Kick-off: round robot vacuum cleaner

Our retail partners want a self-driving floor cleaner for flats and family homes, for owners who won't use a phone to run it. It is a middle-priced product: cost matters, but it must look and feel sound. Plan for 50,000 a year. Processes and suppliers are open.

**Size.** The round body is at most 360 mm across. It must pass under furniture with 100 mm of clearance. Mass, empty, is at most 3.2 kg.

**Cleaning.** It works on hard floors and short-pile carpet, with hair and grit, indoors and dry.
- Sealed suction: 1.6 kPa.
- Running time: 1.2 hours on a charge.
- Dust: room for 0.25 litre, and 0.2 kg carried.
- It must gather dirt from at least 10 mm outside its own side, so that skirtings come clean.

**Driving.** Speed is at least 0.25 m/s. It crosses door sills of 12 mm. It need not map the home.

**Safety.**
- It must notice anything that it touches over its front half, with no more than 10 N.
- It must not drive down stairs, forwards or backwards.
- No child's finger may reach the fan when the dust is being emptied.

**Dock.** It uses our present charging dock, which gives 19 V and 0.8 A. The dock's two floor contacts are 60 mm apart, 46 mm in front of its back wall. It sends two coded 38 kHz infrared beams, one to the left and one to the right.

**Use.** Start, stop and choice of mode are on the robot. Its state must be visible from above and from across the room. The owner empties it and clears hair from the brush without tools. A screwdriver is acceptable for changing the battery.

The designer's answer:

### Loads that follow from the brief

I budget 2.75 kg, so 27 N rests on the floor. Two driven wheels and one front caster carry it. The centre of mass, by estimate, lies 23 mm ahead of the axle. The caster's contact is 125.5 mm ahead, so it takes 27 × 23 / 125.5 = 5 N and each wheel takes 11 N. On carpet I allow 0.15 of the weight as rolling drag, about 4 N, plus the drag of the brushes.

### Finding its way under 100 mm

A laser turret would give a map, but nobody asks for one. With the top face at 83 mm it would have 17 mm for itself and its clearance. I use a gyro, a touch bumper and infrared sensors instead. The highest point is then the mode dial, at 86.3 mm.

### Keeping the nose down

The wheels push back on the body as they drive: 0.22 N m at rated torque for the pair, and 2 × 11 × 0.6 × 0.0325 = 0.43 N m as the tyres slip. With the axle on the body's centre, the mass would lie only about 11 mm ahead of it: 27 × 11 = 300 N mm, less 84 for a full bin. That leaves about 0.2 N m, and the nose could lift in a hard start. With the axle 12 mm behind the centre, 0.56 N m remains with a full bin.

### One straight path for dust

The roller throws dust backward into the bin. Air goes on through the filter, the fan and a vent in the tail, while the battery sits in front. A bin drawn out at the rear would need the fan's place and a wide opening in the wall. Mine lifts out of a well under a lid.

The impeller is 50 mm across and turns at 18,000 rpm, a tip speed of 47 m/s. With a pressure coefficient of 0.6, 0.6 × 1.2 × 47² gives 1.6 kPa. A grille with 5.3 mm gaps stands in the duct's mouth behind the bin.

The 40 mm roller turns in fixed bearings and its vanes press 1 mm on to the floor. A floating head would follow carpet better, but needs a moving air joint. A 385 motor drives the roller at 7:1, through a 12:48 spur pair and a 16:28 toothed belt. The motor lies above the brush chamber, so the roller can be 145 mm long.

### Wheels beside the bin

A motor in line with the wheel is the simplest drive. Between the wheel's inner face at 108.5 mm and the well's wall at 72.5 mm there are 36 mm, and a 370 motor takes 31 before any reducer. So the motor lies on the pivot of a trailing arm, 70 mm ahead of the axle, and the arm is the gear case.

- **Speed:** 5,600 rpm through 60:1 gives 93 rpm unloaded. At 88 rpm a 65 mm wheel runs at 0.30 m/s.
- **Torque:** rated 0.11 N m gives 3.4 N at each tyre. The motor's stall torque, 0.012 × 60 at 76% efficiency, gives 0.55 N m. The tyre slips at 11 × 0.6 × 0.0325 = 0.21 N m, so only a jammed wheel sees the stall.
- **Teeth:** 0.21 N m puts 16 N on the last mesh. On 6 mm of module 0.6, with a form factor of 0.3, that is about 15 MPa; a stall gives 38 MPa for a moment.
- **Bearing:** a steel axle with a ground journal runs in a flanged sintered bush.

The arm drops 29 mm. Its 14 N spring pulls 30 mm above the pivot, which leaves 6 N at the tyre. The robot's weight holds the arm up against a moulded stop.

### Edges, sills and the dock

Two side brushes reach 75 mm from axes 95 mm out, so they sweep 12 mm past the body. One brush would cost less but would tie the robot to walls on one side. Each has a 310 motor and a 40:1 train, which shares two gear clusters with the wheels.

The chassis rides 8 mm up, and its front ramp reaches 15.3 mm at the skirt. The caster's legs are runners that carry on the ramp's work. Two nickel-plated brass plates, 60 mm apart, lie 46 mm behind the nose. Two hooded receivers, with a wall between them, compare the dock's beams.

### Touching gently

The bumper slides 3 mm on two posts. Two springs push it out with 4.7 N in all, 7.5 N at full stroke, and absorb about 18 mJ. At 0.3 m/s the robot carries 124 mJ. Springs for that would exceed 10 N, so two sensors look ahead and slow it to 0.08 m/s, or 9 mJ. A rubbing strip stands 4 mm outside the body's circle at the nose, so a wall gets the whole stroke.

### Materials and tools for 50,000 a year

At this volume injection moulding suits nearly every piece. Most walls are 2 to 2.5 mm thick, with 0.6° of draft.
- Skins and chassis are PC-ABS.
- Arms, gear cases and wheel hubs are PA6-GF30.
- Every gear mesh pairs acetal with nylon.
- The bin is clear PC, so its level shows once it is lifted out.
- Tyres and roller sleeve are compression-moulded rubber. Seals are die-cut foam.
- Wheel axles and the caster stem are cold-headed steel.

Slides are kept to openings and undercuts that need them, such as the vent and the bumper's windows. Motors, bearings, switches, the filter and the lid's push latch are bought.

### Power, leads and controls

Four 18650 cells give 14.8 × 2.6 = 38.5 Wh. At 28 W that lasts 1.37 hours. The main board lies over the battery with most of its sockets round the edge. Most rear leads run between the well and the wheel housings, then through combs on the brush deck. The lid's ribbon crosses the hinge in a loop.

The dial only turns, because pressing it would trip the lid's latch. A separate button starts the chosen mode. One light ring faces up and another runs round the skirt.

### Building and servicing it

Wheel modules, brush drive, side drives and fan are built aside and lowered on to the chassis. Then come the bumper, the main board and the top, whose three leads are plugged in before six screws close it from below. Battery, roller, guard and side brushes follow.

The bin lifts out by its handle. Two finger latches free the brush guard, and the caster pulls out by hand. The battery door has two screws and each side brush has one.

### Check against the brief

- **Body, 360 mm:** met, 316 wide and 320 long.
- **Clearance of 100 mm:** met, 86.3.
- **Mass, 3.2 kg:** met on the 2.75 kg budget; to be weighed.
- **Suction, 1.6 kPa:** to be tested; the estimate has no margin, so a shortfall calls for a faster fan motor.
- **Running time, 1.2 h:** met by calculation with a new pack at 28 W, 1.37 h; carpet and an aged pack to be tested. The load is to be measured too: above 32 W the robot needs a larger pack.
- **Dust:** to be tested. There is about 0.29 litre inside, but dust may obstruct the inlet flap before all of it fills. Carrying 0.2 kg is also to be tested.
- **Edge reach, 10 mm:** the bristles reach 12; how well they gather dirt there is to be tested.
- **Carpet:** to be tested; the fixed head is the risk. Picking up hair and grit on hard floors is to be tested too.
- **Speed, 0.25 m/s:** met by calculation on a hard floor, with 0.30; the 0.27 or so on carpet rests on a guessed drag and is to be tested. With a fixed limit of 80% of the pack's voltage it would fall near empty, at 12 V, to about 0.24, and to 0.21 on carpet. So the controller raises the limit as the pack empties, from 71% at 16.8 V to 100% at 12 V, which keeps 12 V on the motors.
- **Sill, 12 mm:** the nose clears it, but the climb is missed by calculation, and to be tested. A wheel alone at a square 12 mm step needs friction of 1.2, and I count on 0.6. Traction pressing the arms down helps, but may not be enough. The tyres need taller lugs that hook over the edge, on a smaller hub, as the housing's roof is only 1.5 mm above the tyre. Their height is to be found by trial with a full bin, since hooked wheels may lift the nose; they may run louder.
- **Touch, 10 N:** met by calculation head-on at 0.08 m/s, 7.5 N, provided that the drive stops within the bumper's stroke; to be tested. Missed toward the sides: beyond about 60° off the nose the bumper may not trip, and the wall sensors must serve. An object that the forward sensors miss is hit harder. The bumper must also give sideways and trip a switch there; the shell's laps, 1 mm behind its ends, and the spring seats must make room. More forward sensors must cover the whole front, dark and thin objects included; their kind and number are to be found by trial.
- **Stairs:** forwards, four floor sensors look down; to be tested. Backwards, these see an edge too late, so two more look down in the tail and stop any backward drive at once; to be tested. A square edge reaches them 98 mm before the wheels, which leaves 98 / 300 = 0.33 s at full speed; at 45° it is 58 mm and 0.19 s. Speaker and main switch fill the room right behind the wheels, so the two sit 40 mm further in, and the corner of a landing may reach a wheel first. A dropped wheel, which may take 2 s to stop the motors on the way forward, therefore stops them at once on the way back.
- **Finger guard:** 5.3 mm gaps; to be tested with a probe.
- **Dock:** contact positions met in plan, 60 and 46 mm; the plates lie 7.5 mm above the floor, to be checked against the height of the dock's contacts. Supply met: 19 V, less a diode's drop, exceeds the full pack's 16.8 V. Homing to be tested.
- **Controls and tool-free emptying:** met.
- **Visible state:** met from above. From across the room it is to be tested in daylight, as the skirt's band is only 1.2 mm high and may have to be taller or brighter. Also, the rings have one colour and are switched together, so only steady or flashing light tells the states apart.
- **Clearing hair without tools:** met for the main brush; missed for the side brushes, which come off with a screwdriver. Their hubs need a catch that a hand can free.
- **Cost:** not costed; tools, mouldings and bought parts are to be priced before release.
- **Sound look and feel:** to be judged on the first mouldings.

### To be done next

The model that follows doesn't have these changes yet:
1. Bumper and forward view: release waits.
2. Tyre tread and hub: release waits for a climbed sill.
3. Side brush hubs: release waits for a catch in place of the screw.

design.py (build123d, millimetres) builds the pieces and their assembly, and ends with product, the parts list, where each made piece names the folder of its shop programs. Its other words: bodies: what moves as one, the first standing still; joins: how the copies of a body hold; joints: a tree, each at 0 in the pose drawn; stops: copies that meet at the end of a range; couples: gears, screws, belts and cables; followers: pushed along until they touch; rolls: how it runs on the floor; springs: their two ends; cables: drawn only; order: each copy with the way it comes from, and how far; show: about six seconds of the product at work; along: threaded on before the wire is fixed; limbs: a latch, tab or flap that bends as part of its piece; yearly: how many are made in a year; spec: the ratings, loads, sizes and flows of such a product; drives: what moves each axis; tools: tool points with their payload. Part 1 of 4:

FILE: design.py
"""Round robot vacuum cleaner. +y is forward, +x its right, the floor is z = 0."""
import math

from build123d import *


# ---- Mouldings
DRAFT, SHUT_OFF = 0.6, 3  # of walls, and of edges along which the mould's halves meet
WALL, THIN = 2.5, 2
CORNER, SMALL_CORNER = 1.2, 0.6  # radii of inside corners: between walls, and at ribs, bosses and where a part passes close
PRESS, GRIP = 0.08, 0.99  # in plastic: a bush's interference, and the hole for a pin or shaft as a share of it
SIDES = (-1, 1)  # left, right
PILOT, BOSS, CLEAR = 2.3, 6.2, 3.2  # for 2.9 thread-forming screws
SMALL_PILOT, SMALL_BOSS, SMALL_CLEAR = 1.75, 4.8, 2.5  # for 2.2 thread-forming screws
SPIGOT_D, SPIGOT_H, RUNNING, LEAD = 4.6, 1, 0.2, 0.3  # the spigot on a boss that locates a unit; play of a moulded bearing; lead-in

# ---- Skin
R_TOP, R_LOW = 157.2, 157.85  # the upright wall has draft
TOP, BASE, SKIRT = 83, 8, 17.2
FLOOR = BASE + WALL
RIM_CHAMFER, SKIRT_CHAMFER = 3, 1.5
EAVES = TOP - RIM_CHAMFER - 0.5  # underside of the rim, over the bumper
RING_IN, RING_OUT, RING_FOOT = 143.3, 145.5, 73.8
RING_SEAT = RING_OUT + 0.6  # a gap that takes the scatter of ring and shell
BAND, UPSTAND = 1.2, 24  # lower light ring: its height, and the top of its leg inside the wall
PANEL_R, PANEL_UNDER = RING_IN - 0.8, TOP - WALL  # a gap that takes the scatter of large mouldings
SEAM_Y, SEAM_GAP = 70.5, 0.6
DISC_D, DISC_TOP = 115, TOP + 0.3
NUB_D, NUB_CAP, NUB_STEM, NUB_STEP, NUB_H = 6, 4.5, 4, 1.5, 2.8
NUB_CONE, NUB_SINK = 3.4, 0.3  # the reflecting cone, and the seat of the cap over it
BUTTON_Y, BUTTON_D, BEZEL_D, BEZEL_H = 110, 9.5, 12.4, 1.2
DIAL_Y, DIAL_D, DIAL_DISH, DIAL_H, DIAL_LUGS, LUG_W, HALO_D = -99.5, 34, 26, 3.3, 8, 4, 38
VENT_W, VENT_Z, VENT_PITCH, VENT_SLOTS = 79, 28, 2.9, 8
VENT_H = 1.15  # the least that steel blades can form
WALL_END, BUMP_TRAVEL = -2.5, 3
LAP_IN, LAP_OUT, LAP_L = 151.4, 154, 6  # behind the gap at each end of the bumper
BUMPER_Y, BUMPER_END, SKIRT_BACK = 1.5, WALL_END + BUMP_TRAVEL, 1.5  # at the front the bumper stands proud and the skirt is set back
RUB_OUT, RUB_H, RUB_Y = 2.5, 2.5, 5  # a rubbing strip round the nose meets a wall a full stroke ahead of skirt and rim
BUMPER_FOOT, BUMPER_TOP = SKIRT + BAND + 0.7, EAVES - 0.9  # gaps that take scatter and warp
WINDOW_ANGLE, WINDOW_Z, WINDOW_W, WINDOW_H = 20.3, 40.3, 6.6, 20
NOSE_Z, BEACON_X, BEACON_W, BEACON_H, BEACON_L = 56, 3.4, 15, 6.4, 3.5  # two more windows that look ahead, and one for the dock's beams

# ---- Chassis
RAMP_Y, RAMP_RISE = 128, 8  # lead-in for door sills of 15
SEAT = 19  # top of the rims and bosses that carry the drives
TOWER_R, TOWER_ANGLES, TOWER_TOP = 143.5, (53.3, 126.7, 194, 240, 300, 346), 62
TUB_R, TUB_TOP, TUB_ARCS = 149.4, 68, [(38, 54), (73, 107), (126, 142), (193, 252), (288, 347)]  # inner wall
WELL_X, WELL_FRONT, WELL_REAR, WELL_TOP = 70, -14, -70, 60
BAY_X, BAY_Y, BAY_W, BAY_ROOF = 38, 70.5, 39, 47.9
DOOR_SCREW_X, DOOR_EAR = 45, 13
CELL_D, PACK_L = 18.5, 70  # four sleeved 18650 cells
PACK_KEY, BAY_KEYS = (-7.5, 2), ((-1, 0), (1, 4.2))  # a lug on the pack's right end, and a rib at each end of the bay: it goes in one way only
CONTACT_X, CONTACT_PITCH, CONTACT_L, CONTACT_W, CONTACT_DROP = 12, 4, 14, 6, 2.5  # off centre, so that a reversed pack touches nothing
PLATE_X, PLATE_Y, PLATE_W, PLATE_L, PLATE_T, PLATE_R = 30, 116, 15, 16.5, 0.46, 1.5
TAB_W, TAB_Y, TAB_RISE, TAB_BEND = 4, 9.5, 5.65, 0.5
CLIFFS = [(-138, 22, 90), (-30, 133.5, 180), (30, 133.5, 0), (138, 22, 90), (-77, -110.5, 0), (77, -110.5, 180)]  # x, y, heading; the last two are in the tail
LENS_L, LENS_W, LENS_CUP, LENS_SEAT, CLIFF_Z, CLIFF_SCREW, WAIST = 16, 8, 7.1, 20, 21.2, 12.8, 13.6
CLIFF_BOARD = (-LENS_L / 2 - 1.2, CLIFF_SCREW + 4, LENS_W / 2 + 1.2)
ROCKER_AT, ROCKER_Z, ROCKER_CUT, ROCKER_TABS, ROCKER_TILT = (-96, -78), 13.4, (19.2, 13), (7, 0), 10
SPEAKER_AT, SPEAKER_D = (100, -80), 28
PCB = 1.6
MAIN_W, MAIN_L, MAIN_Y, MAIN_Z = 130, 72, 82, 59
MAIN_SCREWS = [(s * 31, y) for s in SIDES for y in (-21, 3)]
MOUTH_X, MOUTH_Y = MAIN_W / 2 - 1, MAIN_L / 2 - 1
SOCKETS = {  # the mouths of the main board's sockets, from its middle
    "brush": (-21.5, -MOUTH_Y), "switch": (-12, -MOUTH_Y), "battery": (0, -MOUTH_Y), "fan": (13, -MOUTH_Y), "speaker": (22.5, -MOUTH_Y),
    "bin": (30, -MOUTH_Y), "rear light": (37.5, -MOUTH_Y), "plates": (-25.2, MOUTH_Y), "top light": (18.1, MOUTH_Y), "front light": (25.7, MOUTH_Y),
    "lid": (-45, -7), "button": (0, 6), "beacon": (-18.3, 30.5), "left rear cliff": (8, -20), "right rear cliff": (20, -20),
    **{f"{hand} {name}": (s * x, y) for s, hand in zip(SIDES, ("left", "right")) for name, x, y in (
        ("wheel", 54, -MOUTH_Y), ("side brush", 52, MOUTH_Y), ("bump", 44.5, MOUTH_Y), ("front cliff", 35, MOUTH_Y),
        ("drop", MOUTH_X, 9), ("side cliff", MOUTH_X, 18.3), ("wall", MOUTH_X, 28.5), ("nose", 60, -10))},
}

# ---- Spur gears of module 0.6, shared by wheels and side brushes
MODULE, SHIFT, THINNING = 0.6, 0.3, 0.05
PINION_TEETH = 12
IDLER_TEETH = 20
WHEEL_STAGES = [(15, IDLER_TEETH), (IDLER_TEETH, 27), (PINION_TEETH, 33), (PINION_TEETH, 39), (PINION_TEETH, 45)]  # 60:1
SIDE_STAGES = [(10, 33), *WHEEL_STAGES[-2:]]  # 40:1
GEAR_Z, GEAR_W, CLUSTER_W, OUTPUT_W, GEAR_PIN, PIN_END = 2.7, 4, 10.6, 6, 2, 1
GATE_SINK, IDLER_GATE, WEB_GATE, AXLE_GATE = 0.5, 3.7, 5.6, 8.5  # a gear's gate is sunk by its vestige, at these radii, off the faces that run
PIN_SEAT, PIN_SLOT = GEAR_PIN + 0.04, GEAR_PIN + 0.5  # in a cover: the round seat of a pin, and the length of a slotted one
CASE_R, CASE_END_R, CASE_SPLIT, CASE_W, CASE_WALL = 14.3, 16.7, 5, 16, 2.3
SPINDLE_D, STUB_D, STUB_Z, BUSH_D, BUSH_Z, BUSH_BOSS = 8, 6, 0.3, 12, 13.4, 16
BUSH_L, SIDE_BUSH_L, BUSH_FLANGE = 8, 6, 2  # flanged bushes to ISO 2795
HEX_AF, HEX_BOSS = 6.5, 11
AXLE_HEX, AXLE_END, AXLE_SCREW, AXLE_DRILL = BUSH_Z + BUSH_L + 0.3, 30, 3, 10  # the wheel's steel axle
HEX_Z, HEX_END = BUSH_Z + SIDE_BUSH_L + 0.3, 23.2  # the side brush's moulded spindle
# can diameter, length, boss, shaft, shaft length, screw, screw pitch
MOTOR_370, MOTOR_310 = (24.4, 30.8, 6.4, 2, 10.5, 3, 17), (24.4, 18.3, 6.4, 2, 12, 2, 17)
MOTOR_385, MOTOR_FAN = (27.7, 37.8, 10, 2.3, 10.5, 2.5, 16), (27.7, 10, 10, 2.3, 11, 2.5, 16)


def gear_axes(stages):
    """Distance of each shaft of a straight train from the motor."""
    return [sum(MODULE * (a + b) / 2 for a, b in stages[:k]) for k in range(len(stages) + 1)]


def polar(r, angle, centre=(0, 0)):
    return centre[0] + r * math.cos(math.radians(angle)), centre[1] + r * math.sin(math.radians(angle))


def both(x, y):
    """A place on the left and on the right."""
    return [(s * x, y) for s in SIDES]


# ---- Wheel modules
TRACK, WHEEL_D, WHEEL_W, HUB_D, TREADS = 234, 65, 17, 56, 24
TYRE_KEYS, TYRE_KEY, TYRE_STRETCH = 6, (0.9, 4), 0.3  # the tyre grows by 0.25 on its hub, and sags as much under the robot
AXLE_Y = -12  # behind the middle, so that the caster carries nearly a fifth of the weight
WHEEL_AXES, ARM_X, PIVOT_Z, DROOP = gear_axes(WHEEL_STAGES), 91, 44, 26
ARM_TILT = math.degrees(math.asin((PIVOT_Z - WHEEL_D / 2) / WHEEL_AXES[-1]))
PIVOT_Y = AXLE_Y + polar(WHEEL_AXES[-1], ARM_TILT)[0]
ARM_LUGS, ARM_LUG_D = [(33, -17.8), (33, 17.8), (WHEEL_AXES[-1] + CASE_END_R + 2.4, 0)], 5.8
LEVER_L, LEVER_W, LEVER_T, PEG_D, PIVOT_PIN = 29, 7, 4, 4, 4
LEVER_TIP = polar(LEVER_L, 90 - DROOP / 2, (PIVOT_Y, PIVOT_Z))
HOOD_IN, HOOD_OUT, HOOD_REAR, HOOD_FRONT, HOOD_TOP, HOOD_WALL = 88, 130, AXLE_Y - 37.2, 74.9, 68.5, 2.2
HOOD_STEP_Y, HOOD_STEP_Z, OPENING_FRONT = 66, 33, 46
HOOD_SCREWS = [(98, AXLE_Y - 41), (120, AXLE_Y - 41), (134, -2), (134, 45)]
HOOK_EYE, HOOK_EYE_D, EAR_D = (29.5, 4.7), 1.8, 4.6  # along the lever and behind it
HOOK_Y, SPRING_Z = polar(HOOK_EYE[1], 180 - DROOP / 2, polar(HOOK_EYE[0], 90 - DROOP / 2, (PIVOT_Y, PIVOT_Z)))
LEVER_X, SPRING_X = ARM_X + CASE_SPLIT + LEVER_T / 2, ARM_X + CASE_SPLIT + THIN / 2
SPRING_D, SPRING_WIRE, SPRING_ROOF, ANCHOR_Y = 6.4, 0.8, 77.3, -20
SPRING_FROM, SPRING_TO = ANCHOR_Y + PEG_D / 2, HOOK_Y - HOOK_EYE_D / 2
SWITCH_T, SWITCH_HOLES, SWITCH_HINGE, SWITCH_REACH, SWITCH_LIFT, SWITCH_PRESS = 5.8, 6.5, (-5.4, 5.3), 10.8, 12.5, 8.6
SWITCH_PRESSED = polar(SWITCH_REACH, SWITCH_LIFT - SWITCH_PRESS, SWITCH_HINGE)[1] + 0.15
DROP_SWITCH = (112.5, 2 * PIVOT_Y - LEVER_TIP[0] - PEG_D / 2 - SWITCH_PRESSED)
MAGNET_Z, MOTOR_TABS = -35, 9.5

# ---- Side brushes
SIDE_AT, SIDE_HEADING, SIDE_Z, SIDE_REACH, TUFT_R, TUFT_D = (95, 85), -28, 32, 75, 10, 2.8  # the tips sweep from 12 past the body's side in to the roller's mouth
TUFTS, TUFT_TURN, DOME_R, DOME_LOW, HUB_RECESS = 2, 20, 15.5, 5.5, 11.5  # the hub is a dome, sunk into the floor
SIDE_AXES, SIDE_EARS, SIDE_SEAT = gear_axes(SIDE_STAGES), [(8, -17.8), (8, 17.8), (36, -19.3)], 23

# ---- Main brush
ROLLER_Y, ROLLER_D, ROLLER_FROM, ROLLER_TO, TUBE_D, TUBE_BORE = 22, 40, -67.5, 77.5, 18, 15  # the vanes press 1 on to the floor
VANES, VANE_T, VANE_TWIST, SLEEVE_D, PLUG_FLANGE, PEG_AF, PEG_L, IDLER_PIN, CAP_BUSH = 4, 1.2, 40, 22, 2, 5, 6, 3, (6, 4)
CHAMBER_R, CHAMBER_LEFT, CHAMBER_RIGHT, CAP_R, CAP_X, CAP_L, CAP_END = 21.5, -68, 81.5, 7, 78.6, 5.6, 87.8
DECK_SCREWS = [spot for s in SIDES for spot in both(50, ROLLER_Y + s * 27)]
INLET_X, INLET_LOW, INLET_HIGH, FLANGE_X = 43, 26.5, 40.2, 49
GUARD_Z, GUARD_FRONT, GUARD_REAR, GUARD_RAMP, MOUTH, MOUTH_REAR = 5.5, 28.6, -33.5, 6, 17.8, -22  # y from the roller's axis
MOUTH_GAP = 0.5  # between the guard and each of the roller's flanges
LATCH_X, LATCH_W, LATCH_BARB, HOOK_BACK, LATCH_LEDGE, FINGER_WELL = (-62, 72), 9, 0.8, 29.5, 15.5, (16, 10.5)
GUARD_LIP, LATCH_ROOT, LATCH_TOP = BASE - 0.8, CHAMBER_R + THIN + 0.3, 24
GUARD_STOP, GUARD_STOP_T, GUARD_STOP_LEAD = CHAMBER_R - 0.3, 1.8, 8  # lugs behind the chamber's front wall keep the rear hooks on their ledges
SCRAPER_T, SCRAPER_FOOT, SCRAPER_BEAD, FLOOR_PRESS = 1, 4.5, 1.5, 0.3  # scraper and bristles are drawn this far into the floor
LOOM, TAIL_LANES, SWITCH_LANE = MAIN_Z + PCB + 2.4, {"fan": 10, "speaker": 14, "rear light": 18}, (-6, 66)  # where cables cross the deck
DRIVE_X, DRIVE_SPLIT, DRIVE_W, DRIVE_RISE, DRIVE_FEET = -70, 12.5, 17, 39.5, (-37.5, 21.5)
BRUSH_STAGE, PULLEYS, BELT_PITCH, BELT_TEETH, BELT_W, BELT_Z, PULLEY_END = (PINION_TEETH, 48), (16, 28), 2, 55, 6, 7.7, 14.4
PULLEY_R = [n * BELT_PITCH / (2 * math.pi) for n in PULLEYS]
BELT_RUN = BELT_PITCH * (BELT_TEETH - sum(PULLEYS) / 2) / 4
BELT_C = BELT_RUN + math.sqrt(BELT_RUN**2 - (PULLEY_R[1] - PULLEY_R[0]) ** 2 / 2)
BELT_LEAN = math.asin((PULLEY_R[0] - PULLEY_R[1]) / BELT_C)
COUNTER_ANGLE = -math.degrees(math.acos((BELT_C**2 + DRIVE_RISE**2 - gear_axes([BRUSH_STAGE])[1] ** 2) / (2 * BELT_C * DRIVE_RISE)))
COUNTER, COUNTER_PIN, COUNTER_PIN_Z = polar(BELT_C, COUNTER_ANGLE), 3, -1.8
MOTOR_TURN = math.degrees(math.atan2(-COUNTER[1], DRIVE_RISE - COUNTER[0]))  # keeps its screws clear of the spur wheel
DRIVE_CIRCLES = [((0, 0), 12.5), (COUNTER, 17.6), ((DRIVE_RISE, 0), CASE_R)]
DRIVE_LUGS = [polar(r + 2.4, angle, centre) for (centre, r), angle in zip(DRIVE_CIRCLES, (110, 234, 60))]
FOOT_T, FOOT_W = 2.4, 8

# ---- Bin and fan
BIN_X, BIN_FRONT, BIN_REAR, BIN_TOP = WELL_X - 1, WELL_FRONT - 2.4, WELL_REAR + 2.65, 71
BIN_Y, CATCH_Z, CATCH_W, CATCH_HOLE = (BIN_FRONT + BIN_REAR) / 2, BIN_TOP - 12, 21, (18, 16)  # a fingertip goes into the window
COVER_LIP, BIN_KEY, BIN_KEY_H = 8, (-58, 3, 7), 14  # the key's place, width and depth: the bin seats one way only
COVER_RIB_Y, COVER_RIB_T, COVER_RIB_H = BIN_Y + 3, 1.4, 10  # just ahead of the filter's tab
BIN_MAGNET, MAGNET_D, MAGNET_H, REED_AT, REED_D, REED_L = (60, -22.6), 6, 8, (60, -8), 4, 15
HANDLE_X, HANDLE_REACH, HANDLE_T = 44, 23, 4.4
HANDLE_Z = BIN_TOP + THIN + 0.3 + HANDLE_T / 2
FILTER_W, FILTER_T, FILTER_H, FILTER_TAB, PLEATS, FLAP_Z = 80, 10, 58, (20, 11), 19, 48
SEAL_RIM, SEAL_GAP = 3, 2.85  # the filter's foam is squeezed from 4 to this
FILTER_FACE = BIN_REAR + THIN + SEAL_GAP + FILTER_T
OUTLET_X, OUTLET_LOW, OUTLET_HIGH, GASKET_T, GASKET_RIM = 28, 44, 55, 4, 4
GRILLE_SLOTS, GRILLE_GAP, GRILLE_BAR, GRILLE_T = 8, 5.3, 1.4, 2.5  # too narrow for a child's finger
FAN_Y, IMPELLER_D, EYE_D, BLADES, SHROUD_ANGLE, IMPELLER_Z, TIP_Z = -107, 50, 24, 7, 20, 28.8, 34
SCROLL_AT, SCROLL_D, SCROLL_Z, SCROLL_TOP = (2.2, -105), 61, 24, 41
EXHAUST_X, EXHAUST_Y, EXHAUST_TOP, EXHAUST_R, PAD_Y, PAD_T = 41, -130, 50, 154.4, -142.5, 5
FAN_SCREWS, FAN_VENT_R, FAN_VENT_D = [(-32.8, -110), (36.9, -98)], 9, 3.5  # the impeller draws cooling air through the motor

# ---- Caster
CASTER_Y, TRAIL, CASTER_D, CASTER_W, CASTER_PIN = 120, 6.5, 20, 14, 3
DOME_D, DOME_ROOF, SOCKET_TOP, STEM_D, FORK_Z, FORK_D = 38.4, 27, 38, 4, 23.5, 36.6
RUNNER = [(-5.5, 2.8), (1.5, 4.3), (15.2, 12)]  # its front ends higher than the chassis's ramp at the dome
STEM_HEAD, STEM_HEAD_H, STEM_L, GROOVE_D, GROOVE_W, GROOVE_Z = 7, 1.4, 17, 3.2, 0.65, SOCKET_TOP - FORK_Z + 0.1
STEM_BORE, CLIP_D, CLIP_WIRE = STEM_D + 0.5, 4.7, 0.5  # a grip ring: it closes into the groove as a hand pulls the caster out

# ---- Bumper mechanism
FLANGE_Z, FLANGE_R, BUMPER_IN = 37, 151.5, 154.95
GUIDE_AT, GUIDE_D, BUMP_SWITCH = (72, 126), 6.4, (54, 132)
BUFFER_X, BUFFER_FROM, BUFFER_TO, BUFFER_D, BUFFER_WIRE = 145.5, -2, 16, 6, 0.5

# ---- Under the lid
DECK_TOP, DECK_UNDER, CHANNEL_R = 77.8, 75.5, 140.6  # leaves the lid room to be pressed in
HINGE_X, HINGE_Y, HINGE_Z, HINGE_W, HINGE_PIN, HINGE_PIN_L, LID_OPEN = 80, 86, 77.2, 12, 3, 20, 100
NECK_IN, NECK_T, HINGE_SEAT, HINGE_SCREWS = 16.7, 4.4, 74.5, (45, 61)
STOP_FROM, STOP_TO, STOP_Y, STOP_T = 58, 91.7, 78.5, 1.3  # the lid's stops: a bridge between two screws of the front panel
PANEL_SCREWS, CUP_Z = [*both(STOP_FROM, STOP_Y), *both(STOP_TO, STOP_Y), *both(34, 124)], 72
DIAL_BOARD_Z, DIAL_SCREW_X, DIAL_HUB, DIAL_SHAFT, RECESS_Z = 70.3, 23.5, 76, 6, 63.5
BUTTON_BOARD_Z, BUTTON_SCREW_X, TACT_H, BUTTON_TRAVEL, BUTTON_PLAY = 73, 13.5, 5, 0.25, 0.25
TOUCH_AT, TOUCH_D, TOUCH_L, TOUCH_ROD, TOUCH_GAP, STRIKE_D, STRIKE_T = (45, -112), 10, 40, 6.5, 4, 15, 1.5  # push latch 10 x 40
TOUCH_PRESS, TOUCH_TRAVEL, CUSHION_AT, CUSHION_T = 1.9, 14, both(*TOUCH_AT)[0], 6  # it trips at 1.8
LID_PRESS = round(math.degrees(TOUCH_PRESS / (HINGE_Y - TOUCH_AT[1])), 2)
SUNK_Z = PANEL_UNDER - TOUCH_GAP
STRIP_T, STRIP_W, RIB = 1.1, 4, 1.6


# ---- Outlines and features
def box(x0, x1, y0, y1, r=0):
    with BuildSketch(mode=Mode.PRIVATE) as sketch:
        with Locations(((x0 + x1) / 2, (y0 + y1) / 2)):
            RectangleRounded(abs(x1 - x0), abs(y1 - y0), r) if r else Rectangle(abs(x1 - x0), abs(y1 - y0))
    return sketch.face()


def oblong(wide, long, r=0):
    return box(-wide / 2, wide / 2, -long / 2, long / 2, r)


def disc(d, at=(0, 0)):
    with BuildSketch(mode=Mode.PRIVATE) as sketch:
        with Locations(at):
            Circle(d / 2)
    return sketch.face()


def slot(long, wide):
    with BuildSketch(mode=Mode.PRIVATE) as sketch:
        SlotOverall(long, wide)
    return sketch.face()


def hexagon(across):
    with BuildSketch(mode=Mode.PRIVATE) as sketch:
        RegularPolygon(across / 2, 6, major_radius=False)
    return sketch.face()


def figure(*corners):
    face = Face(Wire.make_polygon(corners))
    return face if face.normal_at().Z > 0 else -face


def hull(circles, inset=0):
    """The outline that wraps circles, given anticlockwise as (centre, radius)."""
    pairs = list(zip(circles, circles[1:] + circles[:1]))
    normals = [math.degrees(math.atan2(b[1] - a[1], b[0] - a[0]) - math.acos((ra - rb) / math.dist(a, b))) for (a, ra), (b, rb) in pairs]
    with BuildLine(mode=Mode.PRIVATE) as line:
        for k, ((a, ra), (b, rb)) in enumerate(pairs):
            start, sweep = normals[k - 1], (normals[k] - normals[k - 1]) % 360
            ThreePointArc(*[polar(ra - inset, start + f * sweep, a) for f in (0, 0.5, 1)])
            Line(polar(ra - inset, normals[k], a), polar(rb - inset, normals[k], b))
    return Face(line.wire())


def sector(inner, outer, start, end):
    return (disc(2 * outer) - disc(2 * inner)) & figure((0, 0), *[polar(2 * outer, angle) for angle in (start, (start + end) / 2, end)])


def prism(outline, z0, z1, draft=DRAFT):
    """An outline extruded from z0 to z1, narrowing by the draft on its way."""
    face = outline.faces()[0]
    face = face if face.normal_at().Z > 0 else -face
    solid = Solid.extrude(face, (0, 0, abs(z1 - z0)))
    if draft:
        solid = solid.draft(solid.faces().sort_by(Axis.Z)[1:-1], Plane.XY, draft)
    return (solid if z1 > z0 else solid.mirror(Plane.XY)).moved(Pos(0, 0, z0))


def pad(outline, z0, z1, draft=DRAFT):
    add(prism(outline, z0, z1, draft))


def pocket(outline, z0, z1, draft=DRAFT):
    add(prism(outline, z0, z1, draft), mode=Mode.SUBTRACT)


def level(shape, z):
    """The edges that lie at a height."""
    return shape.edges().filter_by(lambda edge: all(abs((edge @ t).Z - z) < 1e-3 for t in (0, 0.4, 1)))


def round_corners(where, r=CORNER):
    """Rounds those inside corners of the piece in hand whose middle and direction pass a test."""
    normals, corners = {}, []
    for face in faces():
        for edge in face.edges():
            normal = face.normal_at(edge @ 0.5)
            if edge in normals and normal.cross(normals[edge]).dot(edge % 0.5) < -0.5 and where(edge @ 0.5, edge % 0.5):
                corners.append(edge)
            normals[edge] = normal
    fillet(corners, r)


def rooted(outline, z0, z1, r=CORNER):
    """A pad whose root is rounded into the wall that it stands on."""
    ground = prism(oblong(4 * R_LOW, 4 * R_LOW), z0, 2 * z0 - z1, 0)
    standing = (ground + prism(outline, z0, z1)).solid()
    add(standing.fillet(r, level(standing, z0).filter_by(lambda edge: edge.length < 3 * R_LOW)) - ground)


def basin(outline, z0, z1, r=CORNER):
    """A pocket whose walls are rounded into its floor."""
    room = prism(outline, z0, z1)
    add(room.fillet(r, level(room, z1)), mode=Mode.SUBTRACT)


def hole(d, z0, z1):
    pocket(disc(d), z0, z1, 0)


def screw_boss(root, top, small=False):
    """A boss for a thread-forming screw, cored down to the wall that it stands on."""
    pad(disc(SMALL_BOSS if small else BOSS), root, top)
    pocket(disc(SMALL_PILOT if small else PILOT), top, root + math.copysign(0.3, root - top))


def spigot(z):
    """Stands on a screw boss and locates the unit that is screwed to it."""
    add(prism(disc(SPIGOT_D), z, z + SPIGOT_H, 15) - prism(disc(PILOT), z, z + SPIGOT_H, 0))


def spigot_seat(z):
    pocket(disc(SPIGOT_D + 0.15), z, z + SPIGOT_H + 0.1, 10)


def lead_in(d, mouth, way):
    """Chamfers the mouth of a bore that runs up (way = 1) or down from it."""
    pocket(disc(d + 2 * LEAD), mouth, mouth + way * LEAD * 1.8, 30)


def taper(height, draft=DRAFT):
    """What the draft takes off a side over a height."""
    return height * math.tan(math.radians(draft))


def across_x(x=0):
    """Sketches in y and z, extruded along +x."""
    return Location(Plane((x, 0, 0), x_dir=(0, 1, 0), z_dir=(1, 0, 0)))


def across_y(y=0):
    """Sketches in x and z, extruded along -y."""
    return Location(Plane((0, y, 0), x_dir=(1, 0, 0), z_dir=(0, -1, 0)))


def gear_outline(teeth, shift):
    """Involute teeth of 20 degrees, one of them on +x."""
    pitch, pressure = MODULE * teeth / 2, math.radians(20)
    base, tip, root = pitch * math.cos(pressure), pitch + MODULE * (1 + shift), pitch - MODULE * (1.25 - shift)
    thick = MODULE * (math.pi / 2 + 2 * shift * math.tan(pressure)) - THINNING

    def half(r):
        angle = math.acos(base / r)
        return math.degrees(thick / (2 * pitch) + math.tan(pressure) - pressure - math.tan(angle) + angle)

    foot, edges = max(base, root), []
    radii = (foot, foot + 0.4 * (tip - foot), tip)
    for middle in (360 * k / teeth for k in range(teeth)):
        for side in SIDES:
            edges.append(Edge.make_three_point_arc(*[polar(r, middle + side * half(r)) for r in radii]))
            if foot > root:
                edges.append(Edge.make_line(*[polar(r, middle + side * half(foot)) for r in (root, foot)]))
        edges.append(Edge.make_line(*[polar(tip, middle + side * half(tip)) for side in SIDES]))
        edges.append(Edge.make_line(polar(root, middle + half(foot)), polar(root, middle + 360 / teeth - half(foot))))
    return Face(Wire.combine(edges)[0])


def pulley_outline(k):
    """GT2 grooves, one of them on +x."""
    outside = PULLEY_R[k] - 0.254
    with BuildSketch(mode=Mode.PRIVATE) as sketch:
        Circle(outside)
        with PolarLocations(outside - 0.08, PULLEYS[k]):
            Circle(0.7, mode=Mode.SUBTRACT)
    return sketch.face()


def meshing(turn, teeth, mate, heading):
    """The turn of a mate whose shaft lies toward heading, so that its teeth fall in the gaps."""
    return heading + 180 + 180 / mate - (turn - heading) * teeth / mate


def train_turns(stages, last=0):
    """The turn of each shaft of a straight train, from the motor to the output."""
    turns = [last]
    for pinion, wheel in reversed(stages):
        turns.insert(0, meshing(turns[0], wheel, pinion, 180))
    return turns


# ---- Where the units lie: z runs from the motor through the gear case
def arm_frame(s):
    return Location(Plane((s * ARM_X, PIVOT_Y, PIVOT_Z), x_dir=(0, *polar(-1, ARM_TILT)), z_dir=(s, 0, 0)))


def side_frame(s):
    x, y = polar(-SIDE_AXES[-1], SIDE_HEADING, SIDE_AT)
    dx, dy = polar(1, SIDE_HEADING)
    return Location(Plane((s * x, y, SIDE_Z), x_dir=(s * dx, dy, 0), z_dir=(0, 0, -1)))


def window_frame(s, ahead=False):
    """z runs outward through a window of the bumper, from its centre line."""
    dx, dy = polar(1, WINDOW_ANGLE + 0.3)[::-1 if ahead else 1]
    return Location(Plane((0, BUMPER_Y, NOSE_Z if ahead else WINDOW_Z), x_dir=(-dy, s * dx, 0), z_dir=(s * dx, dy, 0)))


BEACON = Location(Plane((0, BUMPER_Y + BUMPER_IN - 0.1, NOSE_Z), x_dir=(-1, 0, 0), z_dir=(0, 1, 0)))
FAN_MOTOR = Location((0, FAN_Y, SCROLL_Z), (0, 0, 90))
DRIVE_FRAME = Location(Plane((DRIVE_X, ROLLER_Y, SEAT), x_dir=(0, 0, 1), z_dir=(-1, 0, 0)))
CLIFF_EYES = both((LENS_L - LENS_CUP) / 2, 0)
CLIFF_FRAMES = [Location((x, y, 0), (0, 0, heading)) for x, y, heading in CLIFFS]
TOWERS = [polar(TOWER_R, angle) for angle in TOWER_ANGLES]
SIDE_SCREWS = [tuple((side_frame(s) * Pos(*ear)).position)[:2] for s in SIDES for ear in SIDE_EARS]
DRIVE_SCREWS = [(DRIVE_X - DRIVE_SPLIT + FOOT_W / 2, ROLLER_Y + y) for y in DRIVE_FEET]
HOOD_SPIGOTS, DECK_SPIGOTS = HOOD_SCREWS[::3], DECK_SCREWS[::3]
FLIP = Rot(180, 0, 0)


# ---- Chassis and skin
def ramp(lift):
    slope = figure((RAMP_Y, BASE - 1), (R_LOW + 1, BASE - 1), (R_LOW + 1, BASE + lift + RAMP_RISE), (RAMP_Y, BASE + lift))
    return across_x() * prism(slope, -R_LOW, R_LOW, 0)

def make_chassis():
    with BuildPart() as chassis:
        with BuildSketch(Plane.XZ) as section:
            Polygon((0, BASE), (R_LOW - SKIRT_CHAMFER - 0.1, BASE), (R_LOW - 0.1, BASE + SKIRT_CHAMFER), (R_LOW, SKIRT),
                    (R_LOW - WALL, SKIRT), (R_LOW - WALL - 0.1, FLOOR), (0, FLOOR), align=None)
            fillet(section.vertices().sort_by_distance((R_LOW - WALL, FLOOR))[0], CORNER)
        revolve(axis=Axis.Z)
        middle = Plane.XZ.offset(SKIRT_BACK / 2)
        split(bisect_by=middle)
        mirror(about=middle)
        add(ramp(WALL) & prism(disc(2 * R_LOW - 4, (0, -SKIRT_BACK)), BASE + 1, SKIRT, 0))

        # Inner wall, open at the wheels, the bumper's tabs and the exhaust; bulkheads that stiffen the tail
        add([prism(sector(TUB_R - 2.8, TUB_R, *arc), FLOOR, TUB_TOP) for arc in TUB_ARCS])
        for s in SIDES:
            bulkhead = figure(*[(s * x, y) for x, y in ((44, -98.8), (90.6, -98.8), (99.9, -109.2), (98.1, -110.8), (89.5, -101.2), (44, -101.2))])
            pad(bulkhead + box(s * 53.8, s * 56.2, -138, -99), FLOOR, TUB_TOP)
            pad(box(s * (WELL_X + 1), s * 135.5, -62.2, -59.8), FLOOR, 50)

        # Bodies of the bin well, the towers, the caster dome and the battery bay, rounded into each other and into the floor
        pad(box(-WELL_X - WALL, WELL_X + WALL, WELL_REAR - WALL, WELL_FRONT + WALL, 7), FLOOR, WELL_TOP)
        with Locations(*[Location(at, angle) for at, angle in zip(TOWERS, TOWER_ANGLES)]):
            pad(disc(11.6) + box(0, 4.6, -5.8, 5.8), FLOOR, TOWER_TOP + 1.5)
        pad(disc(DOME_D + 2 * THIN, (0, CASTER_Y)), FLOOR, DOME_ROOF + WALL)
        pad(Pos(0, BAY_Y) * oblong(2 * (BAY_X + THIN), BAY_W + 2 * THIN, 4), FLOOR, BAY_ROOF + THIN)
        for s in SIDES:  # ribs under the main board
            pad(box(s * (BAY_X + 0.5), s * 52, BAY_Y + 9, BAY_Y + 11.4), FLOOR, MAIN_Z)
            pad(box(s * 28.8, s * 31.2, BAY_Y + BAY_W / 2 + 0.5, 104), FLOOR, MAIN_Z)
        round_corners(lambda at, way: abs(way.Z) > 0.9 and at.Z > SEAT and math.hypot(at.X, at.Y) < TUB_R - 1.5, CORNER + 0.3)
        round_corners(lambda at, way: at.Z < SKIRT and math.hypot(at.X, at.Y) < TUB_R + 1 and (at.Y < 0 or abs(at.X) < WELL_X))
        for arc in TUB_ARCS[:3:2]:
            rooted(sector(TUB_R - 2.8, TUB_R, *arc), FLOOR, TUB_TOP)
        pocket(box(-BEACON_W, BEACON_W, TUB_R - 6, TUB_R + 2), TUB_TOP, NOSE_Z - 8)  # room for the bumper's receivers

        # Inside of the bin well, notched for the brush deck in front and the fan duct behind
        basin(box(-WELL_X - 0.4, WELL_X + 0.4, WELL_REAR - 0.4, WELL_FRONT + 0.4, 4.5), WELL_TOP, FLOOR)
        pocket(disc(8, (0, BIN_Y)), FLOOR, FLOOR - 0.4)  # clears the bin's gate mark
        pocket(box(-FLANGE_X - 0.6, FLANGE_X + 0.6, WELL_FRONT - 3, WELL_FRONT + 5), WELL_TOP, SEAT)
        pocket(box(-OUTLET_X - 4.9, OUTLET_X + 4.9, WELL_REAR - 5, WELL_REAR + 3), WELL_TOP, SCROLL_TOP)
        pad(box(BIN_KEY[0] - BIN_KEY[1] / 2, BIN_KEY[0] + BIN_KEY[1] / 2, BIN_FRONT - BIN_KEY[2], WELL_FRONT + 1), FLOOR, FLOOR + BIN_KEY_H)
        with Locations(REED_AT):
            pad(disc(REED_D + 3.6) + box(-2.5, 2.5, -4.5, 0), FLOOR, SEAT)
            pocket(disc(REED_D + 0.3), SEAT, FLOOR)
        with Locations(*FAN_SCREWS):
            screw_boss(FLOOR, SCROLL_Z)
            spigot(SCROLL_Z)
        rooted(box(-30, 30, PAD_Y - 0.9, PAD_Y + 0.9), FLOOR, SCROLL_Z, SMALL_CORNER)

        # Wheel openings with their rims, and the cradles of the arms' collars
        for s in SIDES:
            rooted(box(s * HOOD_IN, s * HOOD_OUT, HOOD_REAR, HOOD_STEP_Y + 6, 6) - box(s * 80, s * 140, HOOD_STEP_Y, 90), FLOOR, SEAT)
            pad(box(s * HOOD_IN, s * (HOOD_IN + HOOD_WALL), PIVOT_Y - 8.4, PIVOT_Y + 8.4), SEAT - 2, PIVOT_Z - CASE_R + 4)
            pocket(box(s * (HOOD_IN + HOOD_WALL), s * (HOOD_OUT - HOOD_WALL), HOOD_REAR + HOOD_WALL, HOOD_FRONT, 3.8), SEAT, FLOOR)
            pocket(box(s * (HOOD_IN + HOOD_WALL + 0.2), s * (HOOD_OUT - HOOD_WALL - 0.2), HOOD_REAR + HOOD_WALL + 0.2, OPENING_FRONT, 3.6), FLOOR, BASE)
        with Locations(*[across_x(s * (HOOD_IN + 1)) * Pos(PIVOT_Y, PIVOT_Z) for s in SIDES]):
            hole(2 * CASE_R + 0.1, -3, 3)

        # Lower half of the brush chamber, the slot of the roller's cap and the opening under the drive
        rooted(box(CHAMBER_LEFT - 1.7, CHAMBER_RIGHT + THIN, ROLLER_Y - CHAMBER_R - THIN, ROLLER_Y + CHAMBER_R + THIN, 1), FLOOR, SEAT)
        pad(box(CHAMBER_RIGHT, HOOD_IN + 1, ROLLER_Y - CAP_R - 2.3, ROLLER_Y + CAP_R + 2.3), FLOOR, SEAT)
        pocket(box(CHAMBER_LEFT, CHAMBER_RIGHT, ROLLER_Y - CHAMBER_R, ROLLER_Y + CHAMBER_R) + box(0, HOOD_IN + 0.25, ROLLER_Y - CAP_R - 0.3, ROLLER_Y + CAP_R + 0.3), SEAT, BASE)
        pocket(box(DRIVE_X - DRIVE_W - 0.6, DRIVE_X + 0.2, ROLLER_Y - 10.5, ROLLER_Y + 10.5), FLOOR + 2, BASE)
        with Locations(across_x(CHAMBER_LEFT) * Pos(ROLLER_Y, SEAT)):
            hole(9, -3, 1)
        pocket(box(DRIVE_X - 1, CHAMBER_LEFT + 1, ROLLER_Y - 3.6, ROLLER_Y + 3.6), SEAT, BASE)  # the roller's peg drops out here
        with Locations(*[(x, ROLLER_Y) for x in LATCH_X]):  # ledges for the guard's hooks and latches, and a well for the finger at each latch
            half, (wide, long) = LATCH_W / 2, FINGER_WELL
            pad(box(-half - 1, half + 1, -HOOK_BACK - 1.9, -HOOK_BACK - 0.1), FLOOR, SEAT)
            pocket(box(-half - 0.3, half + 0.3, -HOOK_BACK - 0.05, -HOOK_BACK + 3.2), FLOOR, BASE)
            pad(box(-wide / 2 - THIN, wide / 2 + THIN, CHAMBER_R + 1, GUARD_FRONT + long + THIN, 1), FLOOR, LATCH_LEDGE)
            pocket(box(-wide / 2, wide / 2, GUARD_FRONT - 1.5, GUARD_FRONT + long), BASE, LATCH_LEDGE - 2.2)
            pocket(box(-half - 0.5, half + 0.5, CHAMBER_R + THIN, GUARD_FRONT + 0.2), BASE, LATCH_LEDGE)
        with Locations(*DECK_SCREWS, *DRIVE_SCREWS, *[spot for x, y in HOOD_SCREWS for spot in both(x, y)]):
            screw_boss(FLOOR, SEAT)
        with Locations(*DECK_SPIGOTS, *DRIVE_SCREWS, *[spot for x, y in HOOD_SPIGOTS for spot in both(x, y)]):
            spigot(SEAT)
        ties = [((x, y), 90 if y < ROLLER_Y else -90) for x, y in DECK_SCREWS]
        ties += [((s * x, y), 90 if y < HOOD_REAR else 90 + s * 90) for x, y in HOOD_SCREWS for s in SIDES]
        with Locations(*[Location(at, heading) for at, heading in ties]):  # each of these bosses is tied to its wall
            pad(box(1.6, 4.8, -2.2, 2.2), FLOOR, SEAT)

        # Ears and inside of the battery bay, which carries the main board
        with Locations((0, BAY_Y)):
            rooted(oblong(2 * DOOR_SCREW_X + 13, 14, 3), FLOOR, DOOR_EAR + THIN, SMALL_CORNER)
        with Locations(*both(DOOR_SCREW_X, BAY_Y)):
            pad(disc(BOSS), DOOR_EAR + THIN, DOOR_EAR + 9.5)
            pocket(disc(PILOT), DOOR_EAR, DOOR_EAR + 8)
        with Locations((0, BAY_Y)):
            basin(oblong(2 * BAY_X, BAY_W, 2), BASE, BAY_ROOF)
            pocket(oblong(2 * DOOR_SCREW_X + 9, 10, 1), BASE, DOOR_EAR)
            with GridLocations(PACK_L + 3.6, CELL_D, 2, 2):  # hold the pack's ends
                pad(oblong(3.4, 1.8), BAY_ROOF, DOOR_EAR + 2)
            with Locations(*[(s * (PACK_L / 2 + 1.8), y) for s, y in BAY_KEYS]):
                pad(oblong(3.4, 1.8), BAY_ROOF, DOOR_EAR + 2)
        with Locations((CONTACT_X, BAY_Y)):
            pocket(oblong(CONTACT_L + 0.2, CONTACT_W + 0.2), BAY_ROOF + THIN, BAY_ROOF, 0)
        with Locations(*[(x, MAIN_Y + y) for x, y in MAIN_SCREWS]):
            screw_boss(BAY_ROOF + THIN, MAIN_Z)

        # Inside of the caster dome, and its socket
        with Locations((0, CASTER_Y)):
            pad(disc(STEM_D + 4.4), DOME_ROOF + WALL, SOCKET_TOP)
            basin(disc(DOME_D), BASE, DOME_ROOF)
            pocket(disc(STEM_BORE), DOME_ROOF, SOCKET_TOP)
            lead_in(STEM_BORE, DOME_ROOF, 1)

        # Seats of the side drives, with the recesses of the brushes' hubs
        with Locations(*both(*SIDE_AT)):
            rooted(disc(2 * (DOME_R + 1 + THIN)), FLOOR, HUB_RECESS + THIN)
            pad(disc(BUSH_BOSS + 4), HUB_RECESS + THIN, SIDE_Z - CASE_W - 0.2)
            basin(disc(2 * (DOME_R + 1)), BASE, HUB_RECESS)
            pocket(disc(BUSH_BOSS + 0.3), SIDE_Z - CASE_W, HUB_RECESS)
        for x, y in SIDE_SCREWS:
            with Locations(Location((x, y), math.degrees(math.atan2(y, x)))):
                screw_boss(FLOOR, SIDE_SEAT)
                if math.hypot(x, y) > TUB_R - 2 * BOSS:  # tied to the inner wall
                    pad(box(1.6, TUB_R - 1.4 - math.hypot(x, y), -2.4, 2.4), FLOOR, SIDE_SEAT)

        # Wells of the cliff sensors, each with a black wall between emitter and receiver, and slots for the tabs of the charging plates
        with Locations(*CLIFF_FRAMES):
            pad(oblong(LENS_L + 3.7, LENS_W + 3.7, 2.5), FLOOR, LENS_SEAT)
            for s in SIDES:  # fences keep lens and board from turning
                pad(box(-6, -2, s * (CLIFF_BOARD[2] + 0.1), s * (CLIFF_BOARD[2] + 1.8)), FLOOR, CLIFF_Z + PCB)
            with Locations((CLIFF_SCREW, 0)):
                pad(disc(BOSS), FLOOR, CLIFF_Z)
                pocket(disc(PILOT), CLIFF_Z, CLIFF_Z - 8.7)
            with Locations(*CLIFF_EYES):
                for mouth in (LENS_SEAT, 2 * WAIST - LENS_SEAT):
                    pocket(oblong(LENS_CUP + 0.3, LENS_W + 0.3, 1.1), mouth, WAIST)
        with Locations(*[(s * PLATE_X, PLATE_Y + e * (TAB_Y + 0.5)) for s in SIDES for e in SIDES]):
            pocket(oblong(TAB_W + 0.4, THIN), FLOOR, BASE, 0)

        # Guide posts, switch stands and spring seats of the bumper
        with Locations(*both(*GUIDE_AT)):
            rooted(disc(GUIDE_D), FLOOR, FLANGE_Z + 1.2, SMALL_CORNER)
            pad(oblong(11, 1.8), FLOOR, FLANGE_Z - 1)
            pocket(disc(PILOT), FLANGE_Z + 1.2, FLANGE_Z - 9)
            pocket(disc(3.2), BASE, FLANGE_Z - 11)
        with Locations(*both(*BUMP_SWITCH)):
            pad(oblong(12, 2.8) + box(-1, 1, -4.5, 0), FLOOR, FLANGE_Z - SWITCH_T / 2)
            switch_pins(FLANGE_Z - SWITCH_T / 2)
        with Locations(*both(BUFFER_X, BUFFER_FROM)):
            rooted(box(-5.2, 5.2, -2.4, 6), FLOOR, FLANGE_Z + 4, SMALL_CORNER)
            pocket(box(-3.3, 3.3, -0.05, 8), FLANGE_Z + 4, FLOOR)
            pad(box(-0.9, 0.9, -1, 5.9), FLOOR, FLANGE_Z - BUFFER_D / 2)
            lead = figure((-1.5, FLANGE_Z + 4), (-7, FLANGE_Z + 14), (-0.1, FLANGE_Z + 14), (-0.1, FLANGE_Z + 4))
            add(prism(box(-1.4, 1.4, -8.6, -0.1), FLOOR, FLANGE_Z + 14) - across_x() * prism(Pos(1, 0) * lead, -2, 2, 0))  # a ramp presses the spring in as the bumper is lowered

        # Main switch and speaker
        with Locations(ROCKER_AT):
            rooted(oblong(30, 24, 3), FLOOR, ROCKER_Z + 1.4)
            pocket(oblong(26, 20, 1), BASE, ROCKER_Z)
            pocket(oblong(*ROCKER_CUT), ROCKER_Z, ROCKER_Z + 2, 0)
        with Locations(SPEAKER_AT):
            rooted(disc(SPEAKER_D + 3.8), FLOOR, FLOOR + 4)
            pocket(disc(SPEAKER_D + 0.3), FLOOR + 4, FLOOR + 1)
            pocket(disc(SPEAKER_D - 4), FLOOR + 1, FLOOR)
            with GridLocations(0, 3.6, 1, 5):
                pocket(oblong(17, 1.8, 0.8), FLOOR, BASE, 0)

        # Bores of the towers for the six screws of the shell
        with Locations(*[Location(at, angle) for at, angle in zip(TOWERS, TOWER_ANGLES)]):
            pocket(disc(7.8), BASE, TOWER_TOP - WALL)
            pocket(disc(BOSS + 0.2), TOWER_TOP + 1.5, TOWER_TOP, 5)
            hole(CLEAR, TOWER_TOP - WALL, TOWER_TOP)
        add(ramp(0), mode=Mode.SUBTRACT)
    return chassis.part


def switch_pins(z):
    with Locations(*both(SWITCH_HOLES / 2, 0)):
        pad(disc(1.95), z, z + SWITCH_T - 1)


def vent_blades():
    return [across_y() * Pos(0, VENT_Z + k * VENT_PITCH) * prism(oblong(VENT_W, VENT_H, 0.5), R_LOW + 2, R_LOW - 10) for k in range(VENT_SLOTS)]


def ahead_of_wall():
    """The room of the bumper, in front of the rear wall's two ends."""
    lean = taper(EAVES - SKIRT) / 2
    return across_x() * prism(figure((WALL_END - lean, SKIRT), (2 * R_LOW, SKIRT), (2 * R_LOW, EAVES), (WALL_END + lean, EAVES)), -2 * R_LOW, 2 * R_LOW, 0)


def hinge_slot():
    return prism(box(-HINGE_W / 2 - 0.3, HINGE_W / 2 + 0.3, HINGE_SCREWS[0] - 5.5, HINGE_Y + 6.6), DECK_TOP, HINGE_Z - 3.6)


def make_top_shell():
    foot, under = SKIRT + BAND, RING_FOOT - 2.2
    with BuildPart() as shell:
        with BuildSketch(Plane.XZ) as section:  # deck, channel of the light ring, rim and wall
            Polygon((0, DECK_TOP), (CHANNEL_R - 0.1, DECK_TOP), (CHANNEL_R, RING_FOOT), (RING_SEAT, RING_FOOT), (RING_SEAT + 0.1, TOP),
                    (R_TOP - RIM_CHAMFER, TOP), (R_TOP, TOP - RIM_CHAMFER), (R_LOW, foot), (R_LOW - WALL, foot), (R_TOP - WALL, EAVES),
                    (R_TOP - WALL - 1, TOP - WALL), (RING_SEAT + 2.25, TOP - WALL), (RING_SEAT + 2.15, under), (CHANNEL_R - 2.1, under),
                    (CHANNEL_R - 2.2, DECK_UNDER), (0, DECK_UNDER), align=None)
            for corner in ((RING_SEAT + 2.25, TOP - WALL), (CHANNEL_R - 2.2, DECK_UNDER), (CHANNEL_R, RING_FOOT)):
                fillet(section.vertices().sort_by_distance(corner)[0], CORNER)
            fillet(section.vertices().sort_by_distance((RING_SEAT, RING_FOOT))[0], RING_SEAT - RING_OUT - 0.2)  # clear of the ring's foot
        revolve(axis=Axis.Z)
        for s in SIDES:  # webs that carry the laps
            pad(box(s * (LAP_IN + 0.6), s * 156.3, WALL_END - 2.7, WALL_END + LAP_L), TOP - WALL, UPSTAND + 1)
        add(ahead_of_wall() - prism(disc(2 * RING_OUT + 10), BASE, TOP, 0), mode=Mode.SUBTRACT)
        for s in SIDES:  # laps behind the bumper's gaps
            pad(box(s * LAP_IN, s * LAP_OUT, WALL_END - 2.7, WALL_END + LAP_L), TOP - WALL, UPSTAND + 1)
        add(vent_blades(), mode=Mode.SUBTRACT)
        with Locations(*TOWERS):
            screw_boss(under, TOWER_TOP)

        for s in SIDES:  # ribs under the deck
            for rib in (box(s * 30, s * 103.5, -94, -94 + RIB), box(s * 54, s * (54 + RIB), -128, WELL_REAR - 1), box(s * (WELL_X + 1), s * 135, -34, -34 + RIB), box(s * 24, s * 96, 101, 101 + RIB)):
                pad(rib, DECK_UNDER, under)
        with Locations(*both(SPRING_X, 0)):  # roofs over the suspension springs, which keep their hooks on
            pad(box(-6, 6, ANCHOR_Y - 5, LEVER_TIP[0] + 5, 3), DECK_TOP, SPRING_ROOF + THIN)
            pocket(box(-4, 4, ANCHOR_Y - 3, LEVER_TIP[0] + 3, 1), DECK_UNDER, SPRING_ROOF)

        # Collar of the bin well, and recesses for the dial, the nub, the latch and the cushion
        rooted(box(-WELL_X - WALL, WELL_X + WALL, WELL_REAR - WALL, WELL_FRONT + WALL, 7), DECK_UNDER, WELL_TOP + 0.3)
        pocket(box(-WELL_X - 0.5, WELL_X + 0.5, WELL_REAR - 0.5, WELL_FRONT + 0.5, 4.5), DECK_TOP, WELL_TOP + 0.3)
        with Locations((0, DIAL_Y)):
            rooted(oblong(64, 50, 18), DECK_UNDER, RECESS_Z - 2.2)
            basin(oblong(60, 46, 16), DECK_TOP, RECESS_Z)
        pad(disc(16), DECK_UNDER, DECK_UNDER - 2.5)
        pocket(disc(12), DECK_TOP, DECK_UNDER - 0.5)
        for at, seat in ((TOUCH_AT, SUNK_Z), (CUSHION_AT, PANEL_UNDER - CUSHION_T)):
            pad(disc(STRIKE_D + 6, at), DECK_UNDER, seat - THIN)
            pocket(disc(STRIKE_D + 2, at), DECK_TOP, seat)
        with Locations(TOUCH_AT):
            pad(disc(TOUCH_D + 4), SUNK_Z - THIN, SUNK_Z - 7)
            pocket(disc(TOUCH_D + 0.1), SUNK_Z - 7, SUNK_Z)

        # Hinge cradles, cups for the front panel's screws, ways for the button board and cables
        with Locations(*both(HINGE_X, HINGE_Y)):
            pad(oblong(HINGE_PIN_L + 4.6, 7.2, 1), DECK_UNDER, HINGE_Z - 3.6)
            pocket(oblong(HINGE_PIN_L + 0.6, HINGE_PIN + 0.15), DECK_TOP, HINGE_Z - HINGE_PIN / 2 - 0.03)
        with Locations(*both(HINGE_X, 0)):
            add(hinge_slot(), mode=Mode.SUBTRACT)
        with Locations(*PANEL_SCREWS):
            pad(disc(BOSS + 4.2), DECK_UNDER, CUP_Z - THIN)
            pocket(disc(BOSS + 0.3), DECK_TOP, CUP_Z)
            hole(CLEAR, CUP_Z, CUP_Z - THIN)
        with Locations((0, BUTTON_Y)):
            pocket(oblong(40, 20, 4), DECK_TOP, DECK_UNDER, 0)
        pocket(box(-HINGE_X, -HINGE_X + 16.4, SEAM_Y - 8, HINGE_Y - 4, 2), DECK_TOP, DECK_UNDER, 0)
        pocket(box(-4, 4, CHANNEL_R + 0.4, CHANNEL_R + 2.6), RING_FOOT, under, 0)
    return shell.part


def make_top_light_ring():
    with BuildPart() as ring:
        with BuildSketch(Plane.XZ):
            Polygon((RING_IN - 0.1, RING_FOOT), (RING_OUT + 0.1, RING_FOOT), (RING_OUT, TOP), (RING_IN, TOP), align=None)
        revolve(axis=Axis.Z)
    return ring.part


def light_arc(foot, end, outside=R_LOW):
    """Half of the lower light ring, from y = end forward: a band that shows, and a leg that takes the light."""
    leg = R_LOW - WALL - 0.15
    with BuildPart() as arc:
        with BuildSketch(Plane.XZ):
            Polygon((leg - THIN, foot), (outside, foot), (outside, foot + BAND), (leg, foot + BAND), (leg - 0.1, UPSTAND), (leg - THIN + 0.1, UPSTAND), align=None)
        revolve(axis=Axis.Z)
        split(bisect_by=Plane((0, end, foot), z_dir=(0, 1, -taper(1))))
    return arc.part


def make_rear_light_arc():
    return light_arc(SKIRT, -WALL_END)


def make_front_light_arc():
    return light_arc(BUMPER_FOOT - BAND, BUMPER_END - BUMPER_Y, R_LOW - 0.4)  # set back, so that the bumper takes the knocks


def make_front_panel():
    with BuildPart() as panel:
        with BuildSketch(Plane.XY.offset(PANEL_UNDER)):
            Circle(PANEL_R)
            split(bisect_by=Plane((0, SEAM_Y + SEAM_GAP / 2, 0), z_dir=(0, 1, 0)))
        extrude(amount=TOP - PANEL_UNDER)
        with Locations((0, BUTTON_Y)):
            pad(disc(BEZEL_D), TOP, TOP + BEZEL_H, 3)
            hole(BUTTON_D + 0.3, PANEL_UNDER, TOP + BEZEL_H)
        for s in SIDES:
            pad(box(s * STOP_FROM, s * STOP_TO, SEAM_Y + SEAM_GAP / 2, HINGE_Y - 4), PANEL_UNDER, PANEL_UNDER - STOP_T)
        with Locations(*PANEL_SCREWS):
            screw_boss(PANEL_UNDER, CUP_Z)
        with Locations(*both(BUTTON_SCREW_X, BUTTON_Y)):
            screw_boss(PANEL_UNDER, BUTTON_BOARD_Z, small=True)
        with Locations(*[spot for e in SIDES for spot in both(HINGE_X + e * (HINGE_W + HINGE_PIN_L) / 4, HINGE_Y)]):  # keepers of the hinge pins
            pad(oblong(1.5, HINGE_PIN - 0.2), PANEL_UNDER, HINGE_Z + HINGE_PIN / 2 + 0.08)
        with Locations(*both(40, 0)):  # ribs that bear on the deck
            pad(box(-18, 18, SEAM_Y + 14, SEAM_Y + 15.4), PANEL_UNDER, DECK_TOP)
    return panel.part


def make_lid():
    edge = SEAM_Y - SEAM_GAP / 2
    with BuildPart() as lid:
        with BuildSketch(Plane.XY.offset(PANEL_UNDER)):
            Circle(PANEL_R)
            split(bisect_by=Plane((0, edge, 0), z_dir=(0, -1, 0)))
        extrude(amount=TOP - PANEL_UNDER)
        chamfer(lid.edges().filter_by(Axis.X).sort_by(Axis.Z)[0], 0.9)  # clears the front panel as it opens
        pad(disc(DISC_D), TOP, DISC_TOP)
        hole(NUB_STEM + 0.1, PANEL_UNDER, DISC_TOP)
        with Locations((0, DIAL_Y)):
            hole(HALO_D + 0.2, PANEL_UNDER, TOP)
        with Locations(*both(DIAL_SCREW_X, DIAL_Y)):
            screw_boss(PANEL_UNDER, DIAL_BOARD_Z, small=True)
        with Locations(*[spot for y in HINGE_SCREWS for spot in both(HINGE_X, y)]):
            screw_boss(PANEL_UNDER, HINGE_SEAT, small=True)
        with Locations(*both(38, 0), *both(88, 0)):  # ribs
            pad(box(-0.65, 0.65, -62, 40), PANEL_UNDER, PANEL_UNDER - 0.9)
    return lid.part


def make_hinge_arm():
    """A gooseneck about its pin."""
    under, seat, outside = PANEL_UNDER - HINGE_Z, HINGE_SEAT - HINGE_Z, NECK_IN + NECK_T
    with BuildPart() as arm:
        with BuildSketch(mode=Mode.PRIVATE) as profile:
            Circle(outside)
            Circle(NECK_IN, mode=Mode.SUBTRACT)
            add(figure((-30, under), (-10, under), (0, 0), polar(30, 180 + LID_OPEN), (-30, -30)), mode=Mode.INTERSECT)
            add(Rot(0, 0, LID_OPEN) * box(-outside, 0, under - STOP_T - NECK_T, under - STOP_T - 0.03) & disc(2 * outside))  # its back meets the front panel when open
            Circle(under - 0.1)
            add(box(HINGE_SCREWS[0] - HINGE_Y - 3, -NECK_IN - 1, seat - NECK_T, seat))
            add(figure((-outside - 1.4, seat - NECK_T + 0.2), (-NECK_IN - 1, seat - NECK_T + 0.2), polar(outside - 0.2, 212)))  # gusset under the foot
        for s in SIDES:
            pad(profile.face(), 0, s * HINGE_W / 2)
            pocket(disc(2.6, (1.3 - outside, seat - NECK_T / 2 - 0.4)), s * HINGE_W / 2, 0)  # cores out the knee
        hole(HINGE_PIN * GRIP, -HINGE_W / 2, HINGE_W / 2)
        with Locations(*[across_y(seat) * Pos(y - HINGE_Y, 0) for y in HINGE_SCREWS]):
            hole(SMALL_CLEAR, 0, NECK_T)
    return arm.part


def make_bumper():
    top, low, high = BUMPER_TOP, FLANGE_Z - 1, FLANGE_Z + 1
    post = GUIDE_D / 2 - taper(FLANGE_Z - 1 - FLOOR)
    with BuildPart() as bumper:
        with Locations((0, BUMPER_Y)):
            add([bumper_wall(top), rubbing_strip()])
            add(end_relief(), mode=Mode.SUBTRACT)
            pad(sector(FLANGE_R, BUMPER_IN + 1, 32, 148), low, high, 0)  # flange and ribs
            with Locations(*[Rot(0, 0, 90 + s * angle) for s in SIDES for angle in (10, 28, 41, 54)]):
                for end in (UPSTAND + 1, top - 6):
                    pad(box(FLANGE_R + 0.5, BUMPER_IN + 1.2, -0.9, 0.9), FLANGE_Z, end)
        for s in SIDES:  # guide tab with the finger that holds a switch pressed, and the spring's pad
            x, y = s * GUIDE_AT[0], GUIDE_AT[1]
            finger = BUMP_SWITCH[1] - SWITCH_PRESSED
            tab = box(x - 6.5, x + 6.5, y - 6, R_LOW) + box(s * (BUMP_SWITCH[0] + 3.5), x, finger - 3.5, finger)
            pad(tab & disc(2 * BUMPER_IN, (0, BUMPER_Y)), low, high, 0)
            pocket(box(x - 3.25, x + 3.25, y - post, y + post + BUMP_TRAVEL, 3.2), low, high, 0)
            lead = figure((finger - 3.5, low), (finger - 3.45, low - 2.6), (finger - 2, low - 2.6), (finger, low - 0.6), (finger, low))  # eases the lever in
            add(across_x() * prism(lead, s * (BUMP_SWITCH[0] + 3.5), s * (BUMP_SWITCH[0] + 6), 0))
            for end in (FLANGE_Z - 4, FLANGE_Z + 4):
                pad(box(s * (BUFFER_X - 3.5), s * (BUMPER_IN + 0.5), BUFFER_TO, BUFFER_TO + 1.8), FLANGE_Z, end)
            pad(box(s * BUFFER_X - 2.28, s * BUFFER_X + 2.28, BUFFER_TO - 5, BUFFER_TO + 1), low, high, 0)  # grips the spring's bore
        add([*[window_core(s) for s in SIDES], *nose_cores()], mode=Mode.SUBTRACT)
    return bumper.part
